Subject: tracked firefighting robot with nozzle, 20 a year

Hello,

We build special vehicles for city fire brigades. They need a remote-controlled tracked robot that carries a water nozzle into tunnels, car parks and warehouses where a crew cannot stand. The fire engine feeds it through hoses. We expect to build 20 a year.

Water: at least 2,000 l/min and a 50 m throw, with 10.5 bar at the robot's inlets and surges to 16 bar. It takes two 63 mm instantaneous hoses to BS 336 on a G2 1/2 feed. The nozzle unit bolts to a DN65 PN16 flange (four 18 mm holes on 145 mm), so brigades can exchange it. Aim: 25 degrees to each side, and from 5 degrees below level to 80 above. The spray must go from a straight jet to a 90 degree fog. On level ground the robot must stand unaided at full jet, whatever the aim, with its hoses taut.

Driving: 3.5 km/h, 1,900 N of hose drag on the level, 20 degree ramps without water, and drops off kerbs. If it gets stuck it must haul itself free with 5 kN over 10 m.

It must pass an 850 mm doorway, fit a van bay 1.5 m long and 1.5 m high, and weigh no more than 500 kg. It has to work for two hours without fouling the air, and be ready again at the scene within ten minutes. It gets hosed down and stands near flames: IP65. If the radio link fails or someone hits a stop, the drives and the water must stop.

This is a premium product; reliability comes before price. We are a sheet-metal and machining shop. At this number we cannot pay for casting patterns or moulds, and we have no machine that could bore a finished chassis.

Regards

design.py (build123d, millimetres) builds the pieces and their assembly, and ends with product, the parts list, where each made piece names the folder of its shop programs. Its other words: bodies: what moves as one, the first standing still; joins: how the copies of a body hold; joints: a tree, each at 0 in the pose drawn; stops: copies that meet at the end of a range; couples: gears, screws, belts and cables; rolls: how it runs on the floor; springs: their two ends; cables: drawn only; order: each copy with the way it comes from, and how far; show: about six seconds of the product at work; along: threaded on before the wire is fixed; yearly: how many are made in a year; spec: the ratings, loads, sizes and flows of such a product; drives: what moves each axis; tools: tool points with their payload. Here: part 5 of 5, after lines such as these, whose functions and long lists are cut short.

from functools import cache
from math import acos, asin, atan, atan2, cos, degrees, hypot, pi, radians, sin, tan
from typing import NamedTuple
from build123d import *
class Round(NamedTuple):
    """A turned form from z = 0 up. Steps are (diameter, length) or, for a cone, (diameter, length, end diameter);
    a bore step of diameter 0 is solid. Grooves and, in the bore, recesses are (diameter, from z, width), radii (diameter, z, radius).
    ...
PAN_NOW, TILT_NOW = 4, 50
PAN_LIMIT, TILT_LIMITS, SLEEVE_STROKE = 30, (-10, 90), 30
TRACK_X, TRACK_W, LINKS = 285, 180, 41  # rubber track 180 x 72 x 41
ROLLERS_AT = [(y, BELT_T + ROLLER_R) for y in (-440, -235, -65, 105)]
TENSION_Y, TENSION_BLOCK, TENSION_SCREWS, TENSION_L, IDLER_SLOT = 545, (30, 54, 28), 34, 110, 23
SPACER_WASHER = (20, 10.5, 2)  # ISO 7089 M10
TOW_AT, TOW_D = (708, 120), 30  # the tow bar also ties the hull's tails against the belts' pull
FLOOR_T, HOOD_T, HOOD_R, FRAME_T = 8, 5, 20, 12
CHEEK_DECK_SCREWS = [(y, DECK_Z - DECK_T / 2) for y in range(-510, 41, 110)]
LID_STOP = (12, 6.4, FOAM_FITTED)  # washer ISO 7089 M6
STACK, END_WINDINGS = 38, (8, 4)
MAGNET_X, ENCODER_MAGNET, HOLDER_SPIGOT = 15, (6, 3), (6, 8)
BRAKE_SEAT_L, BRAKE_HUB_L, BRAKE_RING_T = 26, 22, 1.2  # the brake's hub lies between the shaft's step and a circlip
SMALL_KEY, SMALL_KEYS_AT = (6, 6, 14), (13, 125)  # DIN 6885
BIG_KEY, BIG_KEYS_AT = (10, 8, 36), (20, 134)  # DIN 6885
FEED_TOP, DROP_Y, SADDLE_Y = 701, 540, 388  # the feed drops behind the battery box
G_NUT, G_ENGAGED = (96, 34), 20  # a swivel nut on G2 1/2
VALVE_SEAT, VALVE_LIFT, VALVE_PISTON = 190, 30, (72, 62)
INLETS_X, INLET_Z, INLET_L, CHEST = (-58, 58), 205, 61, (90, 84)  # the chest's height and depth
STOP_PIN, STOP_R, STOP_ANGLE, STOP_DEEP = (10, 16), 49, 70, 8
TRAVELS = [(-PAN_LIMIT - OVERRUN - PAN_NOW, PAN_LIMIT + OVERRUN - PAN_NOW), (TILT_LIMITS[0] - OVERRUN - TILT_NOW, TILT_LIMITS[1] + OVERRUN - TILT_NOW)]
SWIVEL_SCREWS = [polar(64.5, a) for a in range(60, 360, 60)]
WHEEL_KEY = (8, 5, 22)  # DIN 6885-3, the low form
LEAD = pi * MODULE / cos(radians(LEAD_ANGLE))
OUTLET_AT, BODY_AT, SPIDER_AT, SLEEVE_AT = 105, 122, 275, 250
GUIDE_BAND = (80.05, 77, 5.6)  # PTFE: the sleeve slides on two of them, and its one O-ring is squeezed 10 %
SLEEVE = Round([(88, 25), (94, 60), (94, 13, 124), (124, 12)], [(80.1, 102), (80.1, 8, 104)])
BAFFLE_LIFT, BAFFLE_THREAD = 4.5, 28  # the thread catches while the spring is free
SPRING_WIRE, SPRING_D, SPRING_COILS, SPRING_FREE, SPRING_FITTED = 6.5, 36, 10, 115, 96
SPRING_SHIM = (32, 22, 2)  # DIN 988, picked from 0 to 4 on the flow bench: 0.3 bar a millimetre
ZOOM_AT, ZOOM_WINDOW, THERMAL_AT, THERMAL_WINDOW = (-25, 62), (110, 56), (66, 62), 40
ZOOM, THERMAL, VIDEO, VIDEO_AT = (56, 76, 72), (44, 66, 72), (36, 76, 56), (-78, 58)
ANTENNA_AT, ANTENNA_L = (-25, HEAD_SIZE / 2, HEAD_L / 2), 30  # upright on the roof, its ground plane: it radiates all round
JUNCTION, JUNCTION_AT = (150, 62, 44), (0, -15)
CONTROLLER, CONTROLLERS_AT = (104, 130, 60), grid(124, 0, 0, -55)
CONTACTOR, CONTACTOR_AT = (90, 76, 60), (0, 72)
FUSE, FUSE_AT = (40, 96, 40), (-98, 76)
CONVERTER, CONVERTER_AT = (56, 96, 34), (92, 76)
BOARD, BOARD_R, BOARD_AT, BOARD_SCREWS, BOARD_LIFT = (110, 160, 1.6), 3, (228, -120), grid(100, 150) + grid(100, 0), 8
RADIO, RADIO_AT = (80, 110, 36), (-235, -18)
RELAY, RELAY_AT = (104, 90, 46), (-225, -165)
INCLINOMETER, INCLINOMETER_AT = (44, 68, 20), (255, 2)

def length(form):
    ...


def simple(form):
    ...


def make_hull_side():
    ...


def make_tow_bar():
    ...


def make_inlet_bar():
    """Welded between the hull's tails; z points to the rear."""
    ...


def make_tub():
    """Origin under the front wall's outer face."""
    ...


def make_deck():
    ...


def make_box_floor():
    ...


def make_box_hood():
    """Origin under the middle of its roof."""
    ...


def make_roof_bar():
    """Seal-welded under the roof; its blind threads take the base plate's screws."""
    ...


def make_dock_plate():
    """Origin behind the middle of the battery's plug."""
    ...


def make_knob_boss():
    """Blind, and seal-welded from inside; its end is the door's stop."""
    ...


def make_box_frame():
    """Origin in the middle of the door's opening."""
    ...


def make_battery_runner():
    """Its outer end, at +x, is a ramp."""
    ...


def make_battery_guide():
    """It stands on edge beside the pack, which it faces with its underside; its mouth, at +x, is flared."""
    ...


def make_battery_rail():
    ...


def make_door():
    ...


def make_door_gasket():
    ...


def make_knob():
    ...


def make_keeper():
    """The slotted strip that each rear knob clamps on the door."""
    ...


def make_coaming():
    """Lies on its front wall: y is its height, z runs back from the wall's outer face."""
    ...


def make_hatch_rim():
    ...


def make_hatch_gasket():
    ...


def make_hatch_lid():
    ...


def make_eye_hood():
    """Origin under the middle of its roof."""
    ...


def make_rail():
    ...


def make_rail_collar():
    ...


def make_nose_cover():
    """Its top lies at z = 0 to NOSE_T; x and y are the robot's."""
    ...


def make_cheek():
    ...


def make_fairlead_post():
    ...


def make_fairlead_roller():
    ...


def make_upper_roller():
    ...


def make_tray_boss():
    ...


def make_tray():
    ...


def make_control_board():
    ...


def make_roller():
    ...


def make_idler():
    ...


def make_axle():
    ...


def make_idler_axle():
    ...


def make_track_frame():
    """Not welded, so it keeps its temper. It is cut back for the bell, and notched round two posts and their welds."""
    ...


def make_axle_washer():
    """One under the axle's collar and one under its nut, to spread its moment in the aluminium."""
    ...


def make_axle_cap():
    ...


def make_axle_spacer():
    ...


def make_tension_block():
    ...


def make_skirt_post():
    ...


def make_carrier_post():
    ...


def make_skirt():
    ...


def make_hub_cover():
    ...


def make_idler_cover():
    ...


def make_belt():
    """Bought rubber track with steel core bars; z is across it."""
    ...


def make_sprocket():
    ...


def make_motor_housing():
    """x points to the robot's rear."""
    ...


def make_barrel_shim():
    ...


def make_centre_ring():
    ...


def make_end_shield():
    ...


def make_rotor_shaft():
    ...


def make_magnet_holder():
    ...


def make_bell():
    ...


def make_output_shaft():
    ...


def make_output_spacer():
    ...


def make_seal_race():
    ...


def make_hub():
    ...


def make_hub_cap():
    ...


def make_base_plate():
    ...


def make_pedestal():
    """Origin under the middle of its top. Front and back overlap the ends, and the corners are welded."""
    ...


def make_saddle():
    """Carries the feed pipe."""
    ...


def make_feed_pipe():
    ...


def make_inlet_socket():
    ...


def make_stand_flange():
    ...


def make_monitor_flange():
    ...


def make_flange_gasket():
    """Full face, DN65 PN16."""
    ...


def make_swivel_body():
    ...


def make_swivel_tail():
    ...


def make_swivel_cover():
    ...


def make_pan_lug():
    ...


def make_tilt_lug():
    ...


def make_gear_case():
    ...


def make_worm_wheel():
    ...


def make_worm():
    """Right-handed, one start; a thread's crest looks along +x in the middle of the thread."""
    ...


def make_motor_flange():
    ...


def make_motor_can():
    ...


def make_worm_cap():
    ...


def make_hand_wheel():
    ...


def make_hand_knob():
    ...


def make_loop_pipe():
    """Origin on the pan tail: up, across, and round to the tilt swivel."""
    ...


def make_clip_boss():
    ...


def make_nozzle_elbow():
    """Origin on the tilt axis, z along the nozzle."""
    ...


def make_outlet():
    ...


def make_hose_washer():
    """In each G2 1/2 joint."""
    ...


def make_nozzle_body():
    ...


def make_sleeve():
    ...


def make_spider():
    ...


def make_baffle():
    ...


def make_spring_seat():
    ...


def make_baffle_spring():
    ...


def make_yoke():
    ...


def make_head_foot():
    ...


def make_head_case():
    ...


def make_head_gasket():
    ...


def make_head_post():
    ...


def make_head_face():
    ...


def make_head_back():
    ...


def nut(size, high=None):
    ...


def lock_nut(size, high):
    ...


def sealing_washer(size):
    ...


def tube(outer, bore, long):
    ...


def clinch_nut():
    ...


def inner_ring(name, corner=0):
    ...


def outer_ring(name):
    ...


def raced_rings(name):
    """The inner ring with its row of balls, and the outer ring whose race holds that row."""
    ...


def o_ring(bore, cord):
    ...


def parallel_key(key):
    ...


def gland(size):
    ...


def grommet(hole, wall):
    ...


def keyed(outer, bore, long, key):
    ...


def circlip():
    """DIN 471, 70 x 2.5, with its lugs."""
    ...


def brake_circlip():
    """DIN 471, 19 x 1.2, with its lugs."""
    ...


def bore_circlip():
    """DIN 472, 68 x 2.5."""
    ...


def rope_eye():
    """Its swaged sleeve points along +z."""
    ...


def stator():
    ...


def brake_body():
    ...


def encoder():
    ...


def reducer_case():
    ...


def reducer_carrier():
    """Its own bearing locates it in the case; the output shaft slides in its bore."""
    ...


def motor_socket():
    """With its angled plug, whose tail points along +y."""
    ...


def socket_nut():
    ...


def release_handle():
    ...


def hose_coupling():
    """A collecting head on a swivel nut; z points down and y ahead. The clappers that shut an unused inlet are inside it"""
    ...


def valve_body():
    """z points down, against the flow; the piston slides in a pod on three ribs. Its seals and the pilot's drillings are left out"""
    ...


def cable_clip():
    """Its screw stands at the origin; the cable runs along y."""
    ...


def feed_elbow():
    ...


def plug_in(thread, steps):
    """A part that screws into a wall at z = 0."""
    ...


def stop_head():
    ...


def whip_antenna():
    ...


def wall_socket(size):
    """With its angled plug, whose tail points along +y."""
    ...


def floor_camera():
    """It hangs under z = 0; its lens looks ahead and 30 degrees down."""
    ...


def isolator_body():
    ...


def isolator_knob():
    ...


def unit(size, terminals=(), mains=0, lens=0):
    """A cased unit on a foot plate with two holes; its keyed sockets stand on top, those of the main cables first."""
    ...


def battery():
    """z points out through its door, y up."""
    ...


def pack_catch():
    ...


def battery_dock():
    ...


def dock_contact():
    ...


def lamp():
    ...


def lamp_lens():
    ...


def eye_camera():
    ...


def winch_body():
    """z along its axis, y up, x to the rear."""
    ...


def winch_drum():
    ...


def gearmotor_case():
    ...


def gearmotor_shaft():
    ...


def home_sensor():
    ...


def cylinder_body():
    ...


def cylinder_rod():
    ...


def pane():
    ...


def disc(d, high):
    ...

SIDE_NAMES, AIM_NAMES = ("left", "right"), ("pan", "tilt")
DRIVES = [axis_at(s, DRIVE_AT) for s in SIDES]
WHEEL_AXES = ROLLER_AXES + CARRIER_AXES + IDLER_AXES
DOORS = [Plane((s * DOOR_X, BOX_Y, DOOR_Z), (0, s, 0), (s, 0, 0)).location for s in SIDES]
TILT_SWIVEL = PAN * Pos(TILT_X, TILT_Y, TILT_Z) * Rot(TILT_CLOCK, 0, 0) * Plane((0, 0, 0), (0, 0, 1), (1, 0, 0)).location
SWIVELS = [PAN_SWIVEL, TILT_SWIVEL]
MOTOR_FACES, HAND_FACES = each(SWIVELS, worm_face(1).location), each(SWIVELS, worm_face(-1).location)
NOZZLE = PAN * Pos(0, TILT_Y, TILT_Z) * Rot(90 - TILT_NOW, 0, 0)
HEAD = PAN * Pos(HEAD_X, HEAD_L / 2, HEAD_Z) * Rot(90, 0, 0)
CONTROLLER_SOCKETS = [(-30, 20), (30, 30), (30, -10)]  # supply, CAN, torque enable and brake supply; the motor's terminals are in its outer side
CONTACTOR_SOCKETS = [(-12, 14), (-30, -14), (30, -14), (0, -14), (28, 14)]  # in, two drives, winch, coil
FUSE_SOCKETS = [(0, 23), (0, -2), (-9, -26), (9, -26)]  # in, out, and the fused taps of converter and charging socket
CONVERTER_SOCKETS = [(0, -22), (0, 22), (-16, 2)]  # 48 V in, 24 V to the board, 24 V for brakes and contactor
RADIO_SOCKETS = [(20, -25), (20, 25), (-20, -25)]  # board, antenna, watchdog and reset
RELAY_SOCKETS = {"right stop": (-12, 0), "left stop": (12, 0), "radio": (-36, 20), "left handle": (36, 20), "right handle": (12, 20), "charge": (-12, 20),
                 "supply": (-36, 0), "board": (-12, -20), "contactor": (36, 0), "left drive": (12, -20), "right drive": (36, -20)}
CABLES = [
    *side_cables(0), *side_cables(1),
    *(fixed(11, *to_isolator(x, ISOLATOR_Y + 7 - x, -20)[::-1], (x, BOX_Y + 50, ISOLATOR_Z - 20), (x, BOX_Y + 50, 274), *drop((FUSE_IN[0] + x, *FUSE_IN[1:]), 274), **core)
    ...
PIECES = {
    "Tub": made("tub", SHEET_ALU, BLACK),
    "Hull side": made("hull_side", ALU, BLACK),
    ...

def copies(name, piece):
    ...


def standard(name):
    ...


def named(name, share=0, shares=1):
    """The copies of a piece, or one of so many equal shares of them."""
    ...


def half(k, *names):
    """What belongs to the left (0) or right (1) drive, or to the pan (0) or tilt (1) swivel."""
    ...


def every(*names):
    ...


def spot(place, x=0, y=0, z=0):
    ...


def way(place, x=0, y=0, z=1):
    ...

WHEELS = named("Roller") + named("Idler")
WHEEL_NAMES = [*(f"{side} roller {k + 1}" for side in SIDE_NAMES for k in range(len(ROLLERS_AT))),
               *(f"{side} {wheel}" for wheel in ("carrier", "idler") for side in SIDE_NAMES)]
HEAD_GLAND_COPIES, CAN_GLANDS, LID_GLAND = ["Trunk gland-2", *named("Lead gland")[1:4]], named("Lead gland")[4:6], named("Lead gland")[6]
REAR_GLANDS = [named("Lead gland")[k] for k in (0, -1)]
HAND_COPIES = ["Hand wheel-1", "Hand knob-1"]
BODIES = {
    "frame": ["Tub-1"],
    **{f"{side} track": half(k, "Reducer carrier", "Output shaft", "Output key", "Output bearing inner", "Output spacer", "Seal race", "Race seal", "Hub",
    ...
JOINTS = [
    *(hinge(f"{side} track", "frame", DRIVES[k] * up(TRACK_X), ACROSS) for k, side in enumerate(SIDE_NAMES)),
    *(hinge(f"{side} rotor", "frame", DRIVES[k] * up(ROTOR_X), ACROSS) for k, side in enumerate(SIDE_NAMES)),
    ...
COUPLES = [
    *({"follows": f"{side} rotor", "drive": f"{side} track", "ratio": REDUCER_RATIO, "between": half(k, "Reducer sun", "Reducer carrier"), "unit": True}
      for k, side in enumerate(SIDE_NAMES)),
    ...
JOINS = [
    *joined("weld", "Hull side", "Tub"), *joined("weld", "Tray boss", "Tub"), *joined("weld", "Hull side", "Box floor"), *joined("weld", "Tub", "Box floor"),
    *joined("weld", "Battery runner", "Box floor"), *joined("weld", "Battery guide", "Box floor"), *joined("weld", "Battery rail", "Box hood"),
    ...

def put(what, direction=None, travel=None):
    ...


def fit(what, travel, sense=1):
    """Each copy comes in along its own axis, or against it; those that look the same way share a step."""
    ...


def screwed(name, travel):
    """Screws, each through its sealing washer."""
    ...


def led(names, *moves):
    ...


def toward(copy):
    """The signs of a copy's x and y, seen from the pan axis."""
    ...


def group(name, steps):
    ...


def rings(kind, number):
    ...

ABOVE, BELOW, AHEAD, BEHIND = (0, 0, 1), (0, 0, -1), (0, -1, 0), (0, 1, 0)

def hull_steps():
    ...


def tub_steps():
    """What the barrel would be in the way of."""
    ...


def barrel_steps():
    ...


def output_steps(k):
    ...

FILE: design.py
def wheel_steps():
    steps = [*put("Track frame-1", (1, 0, 0), 190), *put("Track frame-2", (-1, 0, 0), 190), *fit(half(0, "Axle washer"), 15), *fit(every("Axle", "Idler axle"), 85),
             *fit(half(1, "Axle washer"), 40), *fit(named("Axle nut"), 35)]
    for k in (0, 1):
        steps += group(f"tensioner {k + 1}", [*put(half(k, "Tension screw")), *put(half(k, "Tension nut"), BEHIND, TENSION_L),
                                              *put(half(k, "Tension block"), BEHIND, TENSION_L)])
        steps += [*put(f"@tensioner {k + 1}", way(DRIVES[k]), 200), *fit(half(k, "Block screw"), 45)]
    for k, wheel in enumerate(WHEELS):
        out, inward = way(WHEEL_AXES[k]), way(WHEEL_AXES[k], z=-1)
        steps += group(WHEEL_NAMES[k], [*put(wheel), *put(rings("Wheel", 2 * k + 1), inward, 30), *put(rings("Wheel", 2 * k + 2), out, 30)])
        sprocket = [f"@sprocket {k // len(ROLLERS_AT) + 1}"] if WHEEL_NAMES[k].endswith(" 1") else []  # it reaches into the first roller's groove
        steps += put([f"@{WHEEL_NAMES[k]}", *sprocket], out, 130)
    steps += [*fit(named("Hub cap"), 10), *fit(named("Hub screw"), 35), *fit(named("Axle cap"), 15), *fit(named("Axle screw"), 25),
              # With the idler slid forward, a belt is hung on sprocket and rollers, wound on over the idler, and tensioned to 5 of sag
              {"put": named("Belt"), "in_place": "wound"}]
    for k in (0, 1):
        out = way(DRIVES[k])
        steps += [*put(named("Axle spacer")[k::2], out, 30), *put(half(k, "Skirt"), out, 30), *fit(half(k, "Skirt screw"), 35), *fit(named("Spacer washer")[k::2], 10),
                  *fit(named("Spacer screw")[k::2], 55), *put(half(k, "Hub cover", "Idler cover"), out, 15), *fit(half(k, "Cover screw"), 15)]
    return steps


def electric_steps():
    return [
        *fit(["Trunk gland-1", *REAR_GLANDS, *named("Lamp gland")], 15), *fit("Box grommet-1", 15),
        *fit(every("Trunk socket", "Lead socket", "Charge socket", "Release handle"), 20),
        *fit("Vent-1", 15), *fit("Whip antenna-1", 15), *fit(every("Isolator", "Isolator knob"), 65), *screwed("Isolator", 15),
        *fit(every("Battery dock", "Dock contact"), 320), *fit(named("Dock screw"), 320),
        *group("tray", [*put("Tray-1"), *fit(every("Motor controller", "Contactor", "Main fuse", "Converter"), 20), *fit(named("Tray unit screw"), 75)]),
        *put("@tray", ABOVE, 360), *fit(named("Tray screw"), 360),
        *fit(named("Board spacer"), 30), *led(["Control board-1"], (0, 0, 30), (-100, 0, 0), (0, 0, 100)), *fit(named("Board screw"), 115),
        *fit(every("Radio", "Safety relay", "Inclinometer"), 125), *fit(named("Bay unit screw"), 125)]


def nose_steps():
    """Lid, rails and nose cover lift off as one bonnet, between the cheeks."""
    deck = len(CHEEK_DECK_SCREWS)
    return [
        *put(every("Winch", "Winch drum"), ABOVE, 30), *fit(named("Winch screw"), 25),
        *put(half(0, "Lamp", "Lamp lens"), ABOVE, 30), *put(half(1, "Lamp", "Lamp lens"), ABOVE, 30), *fit(named("Lamp screw"), 20),
        *group("fairlead", [*put("Fairlead post-1"), *put(every("Fairlead roller", "Upper roller"), (-1, 0, 0), 15), *put("Fairlead post-2", (-1, 0, 0), 15)]),
        *put("@fairlead", ABOVE, 30), *fit(named("Fairlead screw"), 75),
        *group("nose", [*put("Nose cover-1"), *fit(named("Clinch nut"), 10)]),
        *group("lid", [*put("Hatch lid-1"), *fit(named("Stop button"), 25), *fit(named("Stop contacts"), 20), *fit(LID_GLAND, 15), *fit("Driving camera-1", 10),
                       *screwed("Camera", 20), *fit("Eye hood-1", 100), *screwed("Hood", 20), *fit(named("Hood nut"), 90), *fit(named("Rail"), 20),
                       *fit(named("Rail collar"), 10, -1),
                       *fit(named("Rail washer"), 10), *fit(named("Rail screw")[:4], 25), *put("@nose", BELOW, 20), *fit(named("Rail screw")[4:], 25)]),
        *put("Cheek-1", (1, 0, 0), 30), *put("Cheek-2", (-1, 0, 0), 30), *fit(half(0, "Cheek screw")[:deck] + half(1, "Cheek screw")[:deck], 25),
        *fit("Hatch gasket-1", 100), *fit(named("Lid stop"), 20), *put("@lid", ABOVE, 170), *screwed("Lid", 20),
        *fit(half(0, "Cheek screw")[deck:] + half(1, "Cheek screw")[deck:], 25), *fit("Rope eye-1", 60, -1)]


def pedestal_steps():
    """The rear elbow and its socket are tacked with the stand on its own hull, so that the collecting head meets its bar without strain."""
    under_and_back = (0, 0, -G_ENGAGED - 3), (0, 200, 0)
    return [
        *group("stand", [*put("Pedestal-1"), *fit("Stand flange-1", 20), *put("Feed elbow-1", BELOW, 120), *fit("Feed pipe-1", 30), *put("Feed elbow-2", BEHIND, 20),
                         *fit("Inlet socket-1", 20), *put("Saddle-1", BELOW, 30), *put("Base plate-1", BELOW, 20), *fit("Pressure sensor-1", 20),
                         *fit("Trunk clip-1", 10), *fit("Clip screw-1", 12)]),
        *put("@stand", ABOVE, 100), *fit(named("Base screw"), 30),
        *group("valve", [*put(every("Valve body", "Valve piston")), *put("Hose washer-2", ABOVE, 25)]), *led(["@valve"], *under_and_back),
        *group("inlets", [*put("Hose coupling-1"), *put("Hose washer-3", ABOVE, 25)]), *led(["@inlets"], *under_and_back), *fit(named("Coupling screw"), 40)]


def tail_steps(k):
    """What slides on to a swivel's tail from its wet end."""
    n, mine, back = k + 1, lambda *names: half(k, *names), way(SWIVELS[k], z=-1)
    return [*fit(mine("Home magnet"), 8), *put(mine("Dirt seal"), back, 95), *put(f"@swivel cover {n}", back, 105), *put(mine("Case seal")[1], back, 80),
            *put(rings("Swivel", 2 * n), back, 85), *fit(mine("Wheel key"), 40), *put(mine("Worm wheel"), back, 70), *put(rings("Swivel", 2 * n - 1), back, 45),
            *put(mine("Retaining ring"), back, 30), *put(mine("Water seal"), back, 22)]


def worm_steps(k):
    n, mine = k + 1, lambda *names: half(k, *names)
    motor, hand = way(MOTOR_FACES[k]), way(HAND_FACES[k])
    return [
        *(step for screw, at in zip(mine("Swivel screw"), SWIVEL_SCREWS) for step in led([screw], way(SWIVELS[k], z=64), way(SWIVELS[k], at[0] / 2, at[1] / 2, 0))),
        *fit(mine("Home sensor"), 10), *fit(mine("Sensor screw"), 15),
        {"put": mine("Worm"), "from": motor, "travel": 170, "lead": LEAD, "at": spot(MOTOR_FACES[k])},
        *put(rings("Worm", 2 * n - 1), motor, 20), *put(rings("Worm", 2 * n), hand, 55),
        *group(f"worm cap {n}", [*put(mine("Worm cap")), *fit(mine("Worm seal"), 10, -1)]), *put(f"@worm cap {n}", hand, 45), *fit(mine("Worm cap screw"), 15),
        *fit(HAND_COPIES[k], 28), *fit(mine("Hand set screw"), 12),
        *group(f"motor flange {n}", [*put(mine("Motor flange")), *put(mine("Can seal"), motor, 8)]), *put(f"@motor flange {n}", motor, 10),
        *put(mine("Gearmotor", "Gearmotor shaft"), motor, 30), *fit(mine("Gearmotor screw"), 35), *fit(mine("Motor can"), 155), *fit(mine("Can screw"), 10),
        *fit(CAN_GLANDS[k], 12)]


def flange_nuts(k, lift):
    return [step for nut in half(k, "Flange nut") for step in led([nut], (0, 0, lift), (-25 * toward(nut)[0], 120 * toward(nut)[1], 0))]


def monitor_steps():
    ahead, back = way(NOZZLE), way(NOZZLE, z=-1)
    return [
        *group("seat", [*put("Spring seat-1"), *put("Preload shim-1", ahead, 100)]),
        *group("nozzle", [*put("Nozzle body-1"), *put("Spider-1", back, 175), *put("Spider ring-1", back, 160), *put("Baffle-1", ahead, 100), *put("Baffle spring-1", back, 160),
                          *put("@seat", back, 155), *put("Hose washer-1", back, 25), *put("Sleeve seal-1", ahead, 60), {"put": named("Guide band"), "in_place": "opened"},
                          *put("Yoke-1", back, 20), *fit(half(0, "Yoke set screw"), 12), *put(every("Cylinder", "Cylinder rod"), way(NOZZLE, 0, -1, 0), 30),
                          *fit(named("Cylinder screw")[:2], 25),
                          *group("spray sleeve", [*put("Sleeve-1"), *put("Yoke-2", back, 30), *fit(half(1, "Yoke set screw"), 12)]),
                          *put("@spray sleeve", ahead, 110), *fit("Cylinder screw-3", 25)]),
        *(step for k in (0, 1) for step in group(f"swivel cover {k + 1}", [*put(half(k, "Swivel cover")), *fit(half(k, "Stop pin"), 12)])),
        *group("elbow", [*put("Nozzle elbow-1"), *fit("Outlet-1", 10), *fit("Swivel tail-2", 10, -1), *put("Tilt lug-1", way(TILT_SWIVEL, -1, 0, 0), 20), *tail_steps(1)]),
        *group("loop", [*put("Loop pipe-1"), *fit("Swivel tail-1", 10, -1), *put("Pan lug-1", AHEAD, 20), *fit("Swivel body-2", 10), *fit("Head foot-1", 10),
                        *fit("Clip boss-1", 10), *tail_steps(0), *fit("Trunk clip-2", 10), *fit("Clip screw-2", 12)]),
        *group("head case", [*put("Head case-1"), *fit(named("Head post"), 120), *fit(named("Head gasket"), 10), *fit("Stub antenna-1", 12)]),
        *group("head back", [*put("Head back-1"), *fit(every("Zoom camera", "Thermal camera", "Video unit", "Terminal block"), 120),
                             *fit(named("Head unit screw"), 120), *fit(HEAD_GLAND_COPIES, 12)]),
        *group("head face", [*put("Head face-1"), *fit(every("Zoom window", "Thermal window"), 10, -1)]),
        *group("monitor", [*put("Monitor flange-1"), *fit("Swivel body-1", 10), *fit("Case seal-1", 10), *fit("Gear case-1", 20), *put("@loop", ABOVE, 90), *worm_steps(0),
                           *fit("Case seal-3", 10), *fit("Gear case-2", 20), *put("@elbow", way(TILT_SWIVEL), 90), *worm_steps(1), *put("@nozzle", ahead, 25),
                           *put("@head case", ABOVE, 10), *screwed("Foot", 15), *put("@head back", way(HEAD, z=-1), 120), *screwed("Back", 30),
                           *put("@head face", way(HEAD), 12), *screwed("Face", 20)]),
        *fit("Flange gasket-1", 10), *fit(named("Flange stud"), 40), *flange_nuts(0, -22), *put("@monitor", ABOVE, 40), *flange_nuts(1, 19)]


def battery_steps(k):
    mine = lambda *names: half(k, *names)
    return [*group(f"battery {k + 1}", [*put(mine("Battery")), *fit(mine("Door gasket"), 10), *fit(mine("Door"), 10), *fit(mine("Pack washer"), 10),
                                        *fit(mine("Pack screw"), 25)]),
            *put(f"@battery {k + 1}", way(DOORS[k]), 320), *fit(mine("Pack catch"), 80), *fit(mine("Keeper"), 10), *fit(mine("Knob"), 25)]


ORDER = [*hull_steps(), *tub_steps(), *barrel_steps(), *output_steps(0), *output_steps(1), *wheel_steps(), *electric_steps(), *nose_steps(),
         *pedestal_steps(), *monitor_steps(), *battery_steps(0), *battery_steps(1)]

if __name__ == "__main__":
    assembly = Compound(children=[
        *copies("Tub", make_tub()),  # Tub
        *copies("Hull side", make_hull_side()),  # Hull side
        *copies("Tow bar", make_tow_bar()),  # Tow bar
        *copies("Inlet bar", make_inlet_bar()),  # Inlet bar
        *copies("Tray boss", make_tray_boss()),  # Tray boss
        *copies("Box floor", make_box_floor()),  # Box floor
        *copies("Battery runner", make_battery_runner()),  # Battery runner
        *copies("Battery guide", make_battery_guide()),  # Battery guide
        *copies("Box hood", make_box_hood()),  # Box hood
        *copies("Roof bar", make_roof_bar()),  # Roof bar
        *copies("Battery rail", make_battery_rail()),  # Battery rail
        *copies("Dock plate", make_dock_plate()),  # Dock plate
        *copies("Box frame", make_box_frame()),  # Box frame
        *copies("Knob boss", make_knob_boss()),  # Knob boss
        *copies("Deck", make_deck()),  # Deck
        *copies("Coaming", make_coaming()),  # Coaming
        *copies("Hatch rim", make_hatch_rim()),  # Hatch rim
        *copies("Motor housing", make_motor_housing()),  # Motor housing
        *copies("Centre ring", make_centre_ring()),  # Centre ring
        *copies("Ring seal", o_ring(175, 3)),  # Ring seal
        *copies("Ring screw", standard("Ring screw")),  # Ring screw
        *copies("Stator", stator()),  # Stator
        *copies("Rotor", tube(100, 40, STACK)),  # Rotor
        *copies("Rotor shaft", make_rotor_shaft()),  # Rotor shaft
        *copies("Rotor key", parallel_key(SMALL_KEY)),  # Rotor key
        *copies("Rotor bearing inner", inner_ring("6004")),  # Rotor bearing inner
        *copies("Rotor bearing outer", outer_ring("6004")),  # Rotor bearing outer
        *copies("End shield", make_end_shield()),  # End shield
        *copies("Shield screw", standard("Shield screw")),  # Shield screw
        *copies("Brake", brake_body()),  # Brake
        *copies("Brake hub", keyed(44, 19, BRAKE_HUB_L, SMALL_KEY)),  # Brake hub
        *copies("Brake ring", brake_circlip()),  # Brake ring
        *copies("Brake screw", standard("Brake screw")),  # Brake screw
        *copies("Magnet holder", make_magnet_holder()),  # Magnet holder
        *copies("Encoder magnet", disc(*ENCODER_MAGNET)),  # Encoder magnet
        *copies("Encoder", encoder()),  # Encoder
        *copies("Encoder screw", standard("Encoder screw")),  # Encoder screw
        *copies("Motor socket", motor_socket()),  # Motor socket
        *copies("Socket nut", socket_nut()),  # Socket nut
        *copies("Release gland", gland(12)),  # Release gland
        *copies("Release handle", release_handle()),  # Release handle
        *copies("Barrel shim", make_barrel_shim()),  # Barrel shim
        *copies("Reducer case", reducer_case()),  # Reducer case
        *copies("Reducer sun", keyed(40, 19, 20, SMALL_KEY)),  # Reducer sun
        *copies("Reducer carrier", reducer_carrier()),  # Reducer carrier
        *copies("Reducer screw", standard("Reducer screw")),  # Reducer screw
        *copies("Bell", make_bell()),  # Bell
        *copies("Bell seal", o_ring(127, 2)),  # Bell seal
        *copies("Bell screw", standard("Bell screw")),  # Bell screw
        *copies("Output shaft", make_output_shaft()),  # Output shaft

        *copies("Output key", parallel_key(BIG_KEY)),  # Output key
        *copies("Output bearing inner", inner_ring("6207")),  # Output bearing inner
        *copies("Output bearing outer", outer_ring("6207")),  # Output bearing outer
        *copies("Output spacer", make_output_spacer()),  # Output spacer
        *copies("Shaft seal", tube(72, 50, 8)),  # Shaft seal
        *copies("Seal race", make_seal_race()),  # Seal race
        *copies("Race seal", o_ring(35, 2)),  # Race seal
        *copies("Hub", make_hub()),  # Hub
        *copies("Sprocket", make_sprocket()),  # Sprocket
        *copies("Sprocket screw", standard("Sprocket screw")),  # Sprocket screw
        *copies("Hub cap", make_hub_cap()),  # Hub cap
        *copies("Hub screw", standard("Hub screw")),  # Hub screw
        *copies("Track frame", make_track_frame()),  # Track frame
        *copies("Axle", make_axle()),  # Axle
        *copies("Idler axle", make_idler_axle()),  # Idler axle
        *copies("Axle washer", make_axle_washer()),  # Axle washer
        *copies("Axle nut", lock_nut(20, 24)),  # Axle nut
        *copies("Roller", make_roller()),  # Roller
        *copies("Idler", make_idler()),  # Idler
        *copies("Wheel bearing inner", inner_ring("6206", 1)),  # Wheel bearing inner
        *copies("Wheel bearing outer", outer_ring("6206")),  # Wheel bearing outer
        *copies("Axle cap", make_axle_cap()),  # Axle cap
        *copies("Axle screw", standard("Axle screw")),  # Axle screw
        *copies("Axle spacer", make_axle_spacer()),  # Axle spacer
        *copies("Spacer washer", tube(*SPACER_WASHER)),  # Spacer washer
        *copies("Spacer screw", standard("Spacer screw")),  # Spacer screw
        *copies("Tension block", make_tension_block()),  # Tension block
        *copies("Block screw", standard("Block screw")),  # Block screw
        *copies("Tension screw", standard("Tension screw")),  # Tension screw
        *copies("Tension nut", nut(12, 6)),  # Tension nut
        *copies("Belt", make_belt()),  # Belt
        *copies("Skirt post", make_skirt_post()),  # Skirt post
        *copies("Carrier post", make_carrier_post()),  # Carrier post
        *copies("Skirt", make_skirt()),  # Skirt
        *copies("Skirt screw", standard("Skirt screw")),  # Skirt screw
        *copies("Hub cover", make_hub_cover()),  # Hub cover
        *copies("Idler cover", make_idler_cover()),  # Idler cover
        *copies("Cover screw", standard("Cover screw")),  # Cover screw
        *copies("Tray", make_tray()),  # Tray
        *copies("Tray screw", standard("Tray screw")),  # Tray screw
        *copies("Motor controller", unit(CONTROLLER, CONTROLLER_SOCKETS)),  # Motor controller
        *copies("Contactor", unit(CONTACTOR, CONTACTOR_SOCKETS, 1)),  # Contactor
        *copies("Main fuse", unit(FUSE, FUSE_SOCKETS, 2)),  # Main fuse
        *copies("Converter", unit(CONVERTER, CONVERTER_SOCKETS)),  # Converter
        *copies("Tray unit screw", standard("Tray unit screw")),  # Tray unit screw
        *copies("Control board", make_control_board()),  # Control board
        *copies("Board spacer", tube(6, 3.2, BOARD_LIFT)),  # Board spacer
        *copies("Board screw", standard("Board screw")),  # Board screw
        *copies("Radio", unit(RADIO, RADIO_SOCKETS)),  # Radio
        *copies("Safety relay", unit(RELAY, RELAY_SOCKETS.values())),  # Safety relay
        *copies("Inclinometer", unit(INCLINOMETER, [(0, 0)])),  # Inclinometer
        *copies("Bay unit screw", standard("Bay unit screw")),  # Bay unit screw
        *copies("Power gland", gland(25)),  # Power gland
        *copies("Tub gland", gland(12)),  # Tub gland
        *copies("Lamp gland", gland(16)),  # Lamp gland
        *copies("Trunk gland", gland(20)),  # Trunk gland
        *copies("Lead gland", gland(12)),  # Lead gland
        *copies("Box grommet", grommet(50, HOOD_T)),  # Box grommet
        *copies("Isolator", isolator_body()),  # Isolator
        *copies("Isolator washer", sealing_washer(5)),  # Isolator washer
        *copies("Isolator screw", standard("Isolator screw")),  # Isolator screw
        *copies("Isolator knob", isolator_knob()),  # Isolator knob
        *copies("Vent", plug_in((12, 8), [(17, 7)])),  # Vent
        *copies("Whip antenna", whip_antenna()),  # Whip antenna
        *copies("Trunk socket", wall_socket(20)),  # Trunk socket
        *copies("Lead socket", wall_socket(12)),  # Lead socket
        *copies("Charge socket", plug_in((25, 12), [(34, 4), (28, 8), (36, 18)])),  # Charge socket
        *copies("Winch", winch_body()),  # Winch
        *copies("Winch drum", winch_drum()),  # Winch drum
        *copies("Rope eye", rope_eye()),  # Rope eye
        *copies("Winch screw", standard("Winch screw")),  # Winch screw
        *copies("Lamp", lamp()),  # Lamp
        *copies("Lamp lens", lamp_lens()),  # Lamp lens
        *copies("Lamp screw", standard("Lamp screw")),  # Lamp screw
        *copies("Fairlead post", make_fairlead_post()),  # Fairlead post
        *copies("Fairlead roller", make_fairlead_roller()),  # Fairlead roller
        *copies("Upper roller", make_upper_roller()),  # Upper roller
        *copies("Fairlead screw", standard("Fairlead screw")),  # Fairlead screw
        *copies("Nose cover", make_nose_cover()),  # Nose cover
        *copies("Clinch nut", clinch_nut()),  # Clinch nut
        *copies("Cheek", make_cheek()),  # Cheek
        *copies("Cheek screw", standard("Cheek screw")),  # Cheek screw
        *copies("Hatch gasket", make_hatch_gasket()),  # Hatch gasket
        *copies("Lid stop", tube(*LID_STOP)),  # Lid stop
        *copies("Hatch lid", make_hatch_lid()),  # Hatch lid
        *copies("Lid washer", sealing_washer(6)),  # Lid washer
        *copies("Lid screw", standard("Lid screw")),  # Lid screw
        *copies("Rail", make_rail()),  # Rail
        *copies("Rail collar", make_rail_collar()),  # Rail collar
        *copies("Rail washer", sealing_washer(8)),  # Rail washer
        *copies("Rail screw", standard("Rail screw")),  # Rail screw
        *copies("Stop button", stop_head()),  # Stop button
        *copies("Stop contacts", simple(Round([(30, 42)], [(22, 14), (0, 28)]))),  # Stop contacts
        *copies("Driving camera", eye_camera()),  # Driving camera
        *copies("Camera washer", sealing_washer(5)),  # Camera washer
        *copies("Camera screw", standard("Camera screw")),  # Camera screw
        *copies("Eye hood", make_eye_hood()),  # Eye hood
        *copies("Hood washer", sealing_washer(5)),  # Hood washer
        *copies("Hood screw", standard("Hood screw")),  # Hood screw
        *copies("Hood nut", lock_nut(5, 6.2)),  # Hood nut
        *copies("Floor camera", floor_camera()),  # Floor camera
        *copies("Floor screw", standard("Floor screw")),  # Floor screw
        *copies("Battery dock", battery_dock()),  # Battery dock
        *copies("Dock contact", dock_contact()),  # Dock contact
        *copies("Dock screw", standard("Dock screw")),  # Dock screw
        *copies("Battery", battery()),  # Battery
        *copies("Door", make_door()),  # Door
        *copies("Door gasket", make_door_gasket()),  # Door gasket
        *copies("Pack washer", sealing_washer(6)),  # Pack washer
        *copies("Pack screw", standard("Pack screw")),  # Pack screw
        *copies("Keeper", make_keeper()),  # Keeper
        *copies("Knob", make_knob()),  # Knob
        *copies("Pack catch", pack_catch()),  # Pack catch
        *copies("Base plate", make_base_plate()),  # Base plate
        *copies("Base screw", standard("Base screw")),  # Base screw
        *copies("Pedestal", make_pedestal()),  # Pedestal
        *copies("Saddle", make_saddle()),  # Saddle
        *copies("Stand flange", make_stand_flange()),  # Stand flange
        *copies("Feed elbow", feed_elbow()),  # Feed elbow
        *copies("Feed pipe", make_feed_pipe()),  # Feed pipe
        *copies("Inlet socket", make_inlet_socket()),  # Inlet socket
        *copies("Valve body", valve_body()),  # Valve body
        *copies("Valve piston", disc(*VALVE_PISTON)),  # Valve piston
        *copies("Hose coupling", hose_coupling()),  # Hose coupling
        *copies("Coupling screw", standard("Coupling screw")),  # Coupling screw
        *copies("Trunk clip", cable_clip()),  # Trunk clip
        *copies("Clip screw", standard("Clip screw")),  # Clip screw
        *copies("Pressure sensor", plug_in((12, 10), [(20, 44), (13, 14)])),  # Pressure sensor
        *copies("Flange gasket", make_flange_gasket()),  # Flange gasket
        *copies("Flange stud", standard("Flange stud")),  # Flange stud
        *copies("Flange nut", nut(16)),  # Flange nut
        *copies("Monitor flange", make_monitor_flange()),  # Monitor flange
        *copies("Swivel body", make_swivel_body()),  # Swivel body
        *copies("Gear case", make_gear_case()),  # Gear case
        *copies("Swivel cover", make_swivel_cover()),  # Swivel cover
        *copies("Swivel screw", standard("Swivel screw")),  # Swivel screw
        *copies("Swivel tail", make_swivel_tail()),  # Swivel tail
        *copies("Water seal", o_ring(63, 3)),  # Water seal
        *copies("Case seal", o_ring(115, 2)),  # Case seal
        *copies("Dirt seal", o_ring(75, 2)),  # Dirt seal
        *copies("Retaining ring", circlip()),  # Retaining ring
        *copies("Swivel bearing inner", raced_rings("16014")[0]),  # Swivel bearing inner
        *copies("Swivel bearing outer", raced_rings("16014")[1]),  # Swivel bearing outer
        *copies("Worm wheel", make_worm_wheel()),  # Worm wheel
        *copies("Wheel key", parallel_key(WHEEL_KEY)),  # Wheel key
        *copies("Home magnet", disc(4, 2)),  # Home magnet
        *copies("Home sensor", home_sensor()),  # Home sensor
        *copies("Sensor screw", standard("Sensor screw")),  # Sensor screw
        *copies("Stop pin", simple(Round([STOP_PIN]))),  # Stop pin
        *copies("Pan lug", make_pan_lug()),  # Pan lug
        *copies("Tilt lug", make_tilt_lug()),  # Tilt lug
        *copies("Worm", make_worm()),  # Worm
        *copies("Worm bearing inner", inner_ring("6002")),  # Worm bearing inner
        *copies("Worm bearing outer", outer_ring("6002")),  # Worm bearing outer
        *copies("Motor flange", make_motor_flange()),  # Motor flange
        *copies("Gearmotor", gearmotor_case()),  # Gearmotor
        *copies("Gearmotor shaft", gearmotor_shaft()),  # Gearmotor shaft
        *copies("Gearmotor screw", standard("Gearmotor screw")),  # Gearmotor screw
        *copies("Can seal", o_ring(65, 2)),  # Can seal
        *copies("Motor can", make_motor_can()),  # Motor can
        *copies("Can screw", standard("Can screw")),  # Can screw
        *copies("Worm cap", make_worm_cap()),  # Worm cap
        *copies("Worm seal", tube(22, 12, 5)),  # Worm seal
        *copies("Worm cap screw", standard("Worm cap screw")),  # Worm cap screw
        *copies("Hand wheel", make_hand_wheel()),  # Hand wheel
        *copies("Hand knob", make_hand_knob()),  # Hand knob
        *copies("Hand set screw", standard("Hand set screw")),  # Hand set screw
        *copies("Loop pipe", make_loop_pipe()),  # Loop pipe
        *copies("Clip boss", make_clip_boss()),  # Clip boss
        *copies("Nozzle elbow", make_nozzle_elbow()),  # Nozzle elbow
        *copies("Outlet", make_outlet()),  # Outlet
        *copies("Hose washer", make_hose_washer()),  # Hose washer
        *copies("Nozzle body", make_nozzle_body()),  # Nozzle body
        *copies("Sleeve seal", o_ring(74, 3)),  # Sleeve seal
        *copies("Guide band", tube(*GUIDE_BAND)),  # Guide band
        *copies("Sleeve", make_sleeve()),  # Sleeve
        *copies("Spider", make_spider()),  # Spider
        *copies("Spider ring", bore_circlip()),  # Spider ring
        *copies("Baffle", make_baffle()),  # Baffle
        *copies("Baffle spring", make_baffle_spring()),  # Baffle spring
        *copies("Preload shim", tube(*SPRING_SHIM)),  # Preload shim
        *copies("Spring seat", make_spring_seat()),  # Spring seat
        *copies("Yoke", make_yoke()),  # Yoke
        *copies("Yoke set screw", standard("Yoke set screw")),  # Yoke set screw
        *copies("Cylinder", cylinder_body()),  # Cylinder
        *copies("Cylinder rod", cylinder_rod()),  # Cylinder rod
        *copies("Cylinder screw", standard("Cylinder screw")),  # Cylinder screw
        *copies("Head foot", make_head_foot()),  # Head foot
        *copies("Head case", make_head_case()),  # Head case
        *copies("Foot washer", sealing_washer(6)),  # Foot washer
        *copies("Foot screw", standard("Foot screw")),  # Foot screw
        *copies("Head gasket", make_head_gasket()),  # Head gasket
        *copies("Head post", make_head_post()),  # Head post
        *copies("Head back", make_head_back()),  # Head back
        *copies("Head face", make_head_face()),  # Head face
        *copies("Back washer", sealing_washer(6)),  # Back washer
        *copies("Back screw", standard("Back screw")),  # Back screw
        *copies("Face washer", sealing_washer(6)),  # Face washer
        *copies("Face screw", standard("Face screw")),  # Face screw
        *copies("Zoom camera", unit(ZOOM, lens=42)),  # Zoom camera
        *copies("Thermal camera", unit(THERMAL, lens=32)),  # Thermal camera
        *copies("Video unit", unit(VIDEO)),  # Video unit
        *copies("Terminal block", unit(JUNCTION)),  # Terminal block
        *copies("Head unit screw", standard("Head unit screw")),  # Head unit screw
        *copies("Zoom window", pane()),  # Zoom window
        *copies("Thermal window", disc(THERMAL_WINDOW + 10, 3)),  # Thermal window
        *copies("Stub antenna", plug_in((10, 8), [(14, 6), (9, ANTENNA_L - 6)])),  # Stub antenna
    ])

product = {
    "name": "Tracked firefighting robot",
    "yearly": 20,
    "pieces": PIECES,
    "bodies": BODIES,
    "joins": JOINS,
    "joints": JOINTS,
    "couples": COUPLES,
    "rolls": {"along": [0, -1, 0], "wheels": [[WHEEL_NAMES[k], WHEELS[k]] for k in (0, len(ROLLERS_AT))], "driven_by": WHEEL_NAMES[0]},
    "stops": [{"joint": "baffle", "at": 0, "between": ["Baffle-1", "Spider-1"]}, {"joint": "baffle", "at": BAFFLE_LIFT, "between": ["Spring seat-1", "Spider-1"]},
              *({"joint": "valve", "at": at, "between": ["Valve piston-1", "Valve body-1"]} for at in (0, VALVE_LIFT)),
              *({"joint": "pan", "at": at, "between": ["Pan lug-1", pin]} for at, pin in zip(TRAVELS[0], half(0, "Stop pin")[::-1])),
              *({"joint": "tilt", "at": at, "between": ["Tilt lug-1", pin]} for at, pin in zip(TRAVELS[1], half(1, "Stop pin")))],
    "springs": [{"copy": "Baffle spring-1", "from": ["tilt", spot(NOZZLE, z=SPIDER_AT)], "to": ["baffle", spot(NOZZLE, z=SPIDER_AT - SPRING_FITTED)]}],
    "drives": [
        *({"joint": f"{side} track", "by": half(k, "Stator", "Rotor"), "rated": 108, "peak": 325, "speed": 615, "brake": True} for k, side in enumerate(SIDE_NAMES)),
        *({"joint": aim, "by": half(k, "Gearmotor", "Gearmotor shaft"), "rated": 60, "peak": 90, "speed": 12} for k, aim in enumerate(AIM_NAMES)),
        {"joint": "sleeve", "by": ["Cylinder-1", "Cylinder rod-1"], "rated": 400, "peak": 600, "speed": 7},
        {"joint": "winch", "by": ["Winch-1", "Winch drum-1"], "rated": 250, "peak": 300, "speed": 90, "brake": True},
    ],
    "tools": [{"on": "Sleeve-1", "at": spot(NOZZLE, z=SLEEVE_AT + length(SLEEVE)), "payload_kg": 2}],  # the water in elbow and nozzle
    # 48 V, 80 A, 190 A peak: two 50 Ah packs, each with its own fuse, plug into their docks; 2 x 16 mm2 run from each to its own poles of the isolator.
    #   A pack's output is dead until its pilot lead is closed, by the dock's last contacts and the isolator. It then precharges, and joins the
    #   other pack only within 0.5 V of it (the packs talk by CAN); until then the fuller one runs alone. From the isolator 2 x 35 mm2 run to the
    #   fuse block, whose 40 A tap guards the charging socket's lead (30 A, 2 x 6 mm2), and through the 200 A fuse to the contactor; from there
    #   2 x 16 mm2, fused at 100 A, go to each motor controller (30 A, 90 A peak) and 2 x 2.5 mm2 to the winch (15 A).
    #   A controller drives its motor, switches its brake, and reads the Hall sensors, encoder, winding sensor and the brake's contact through the
    #   100 A socket in the tub and the motor's hybrid cable (3 x 6 mm2 and signals); it takes its orders by CAN.
    #   That bus joins radio, controllers, packs, inclinometer and board, and never leaves the hull.
    #   To tow a dead robot, the two handles at the rear open the brakes by their Bowden cables.
    # 24 V, 15 A: from the fuse's 15 A tap to the converter. Its 4 A output feeds both brakes (1 A each), the controllers' torque enables and the
    #   contactor's coil, all through the safety relay's contacts. The other (10 A) feeds the control board, whose three H-bridges (2.9 A peak)
    #   drive the pan motor, and through the trunk and the head's terminal block the tilt motor and the sleeve's cylinder; it also switches the
    #   valve's solenoid (0.35 A). The encoders, the potentiometer, both home sensors and the pressure sensor are its inputs, each behind a
    #   resistor and a clamp that bear 24 V. It homes pan and tilt at low current against their hard stops, then on the sensors.
    #   It feeds radio, inclinometer and safety relay, and through a resettable fuse each, both lamps (0.75 A), the valve, the sensors, the two
    #   driving cameras and the head. The trunk's 16 cores also take an RS-485 link of its own, proof against 60 V, and the driving cameras'
    #   pictures to the video unit, which picks one of four and commands the zoom.
    # 12 V, 1 A: from the video unit to the zoom and thermal cameras. 5 V, 0.5 A: one regulator for the board's controller, another for the encoders.
    # Stop: both buttons, the radio's watchdog, both release handles and the charging socket's cap lie in series, on two channels, at the safety
    #   relay's terminals. Its six contacts cut the contactor, both torque-enable channels, the brakes' supply (they close whatever the controllers
    #   do), the H-bridges and the valve (the water stops). The radio resets it, if the contactor's mirror contact shows that it has dropped.
    "cables": CABLES,
    "order": ORDER,
    "show": [{"move": {"left track": 360, "right track": 360}, "seconds": 2},
             {"move": {"pan": -PAN_LIMIT, "tilt": -35}, "seconds": 1.5},
             {"move": {"pan": PAN_LIMIT - PAN_NOW, "sleeve": -SLEEVE_STROKE, "valve": VALVE_LIFT, "baffle": BAFFLE_LIFT}, "seconds": 1.5},
             {"move": {"pan": 0, "tilt": 25, "sleeve": 0, "left track": 180, "right track": 180}, "seconds": 1.5}],
    "spec": {"grams": 406000, "size": [760, 1403, 1340], "volts": 48, "watts": 2500, "ip": 65, "run_hours": 2,
             "mates": [["Inlet socket-1", "G2 1/2"], ["Stand flange-1", "PCD 145"]],
             "flows": [{"of": "water", "bar": 10.5, "in": [x, DROP_Y + CHEST[1] / 2 + INLET_L - 10, INLET_Z], "out": spot(NOZZLE, 38, 0, SLEEVE_AT + length(SLEEVE) - 6),
                        "open": {"valve": VALVE_LIFT, "baffle": BAFFLE_LIFT}, "shut": {"valve": 0}} for x in INLETS_X],
             "loads": [{"on": "Nozzle body-1", "newtons": 1600, "way": way(NOZZLE, z=-1), "at": spot(NOZZLE, z=SPIDER_AT)},  # recoil at 9.6 bar on the sensor
                       {"on": "Hose coupling-1", "newtons": 1900, "way": [0, 1, 0], "at": [0, DROP_Y + CHEST[1] / 2, INLET_Z]},  # the hoses' drag
                       {"on": "Tow bar-1", "newtons": 1900, "way": [0, 1, 0], "at": [0, *TOW_AT]},  # drawbar pull
                       {"on": "Roller-2", "newtons": 16000, "way": [0, 0, 1], "at": [TRACK_X, *ROLLERS_AT[1]]},  # landing off a kerb
                       {"in": "Loop pipe-1", "bar": 16}]},
}
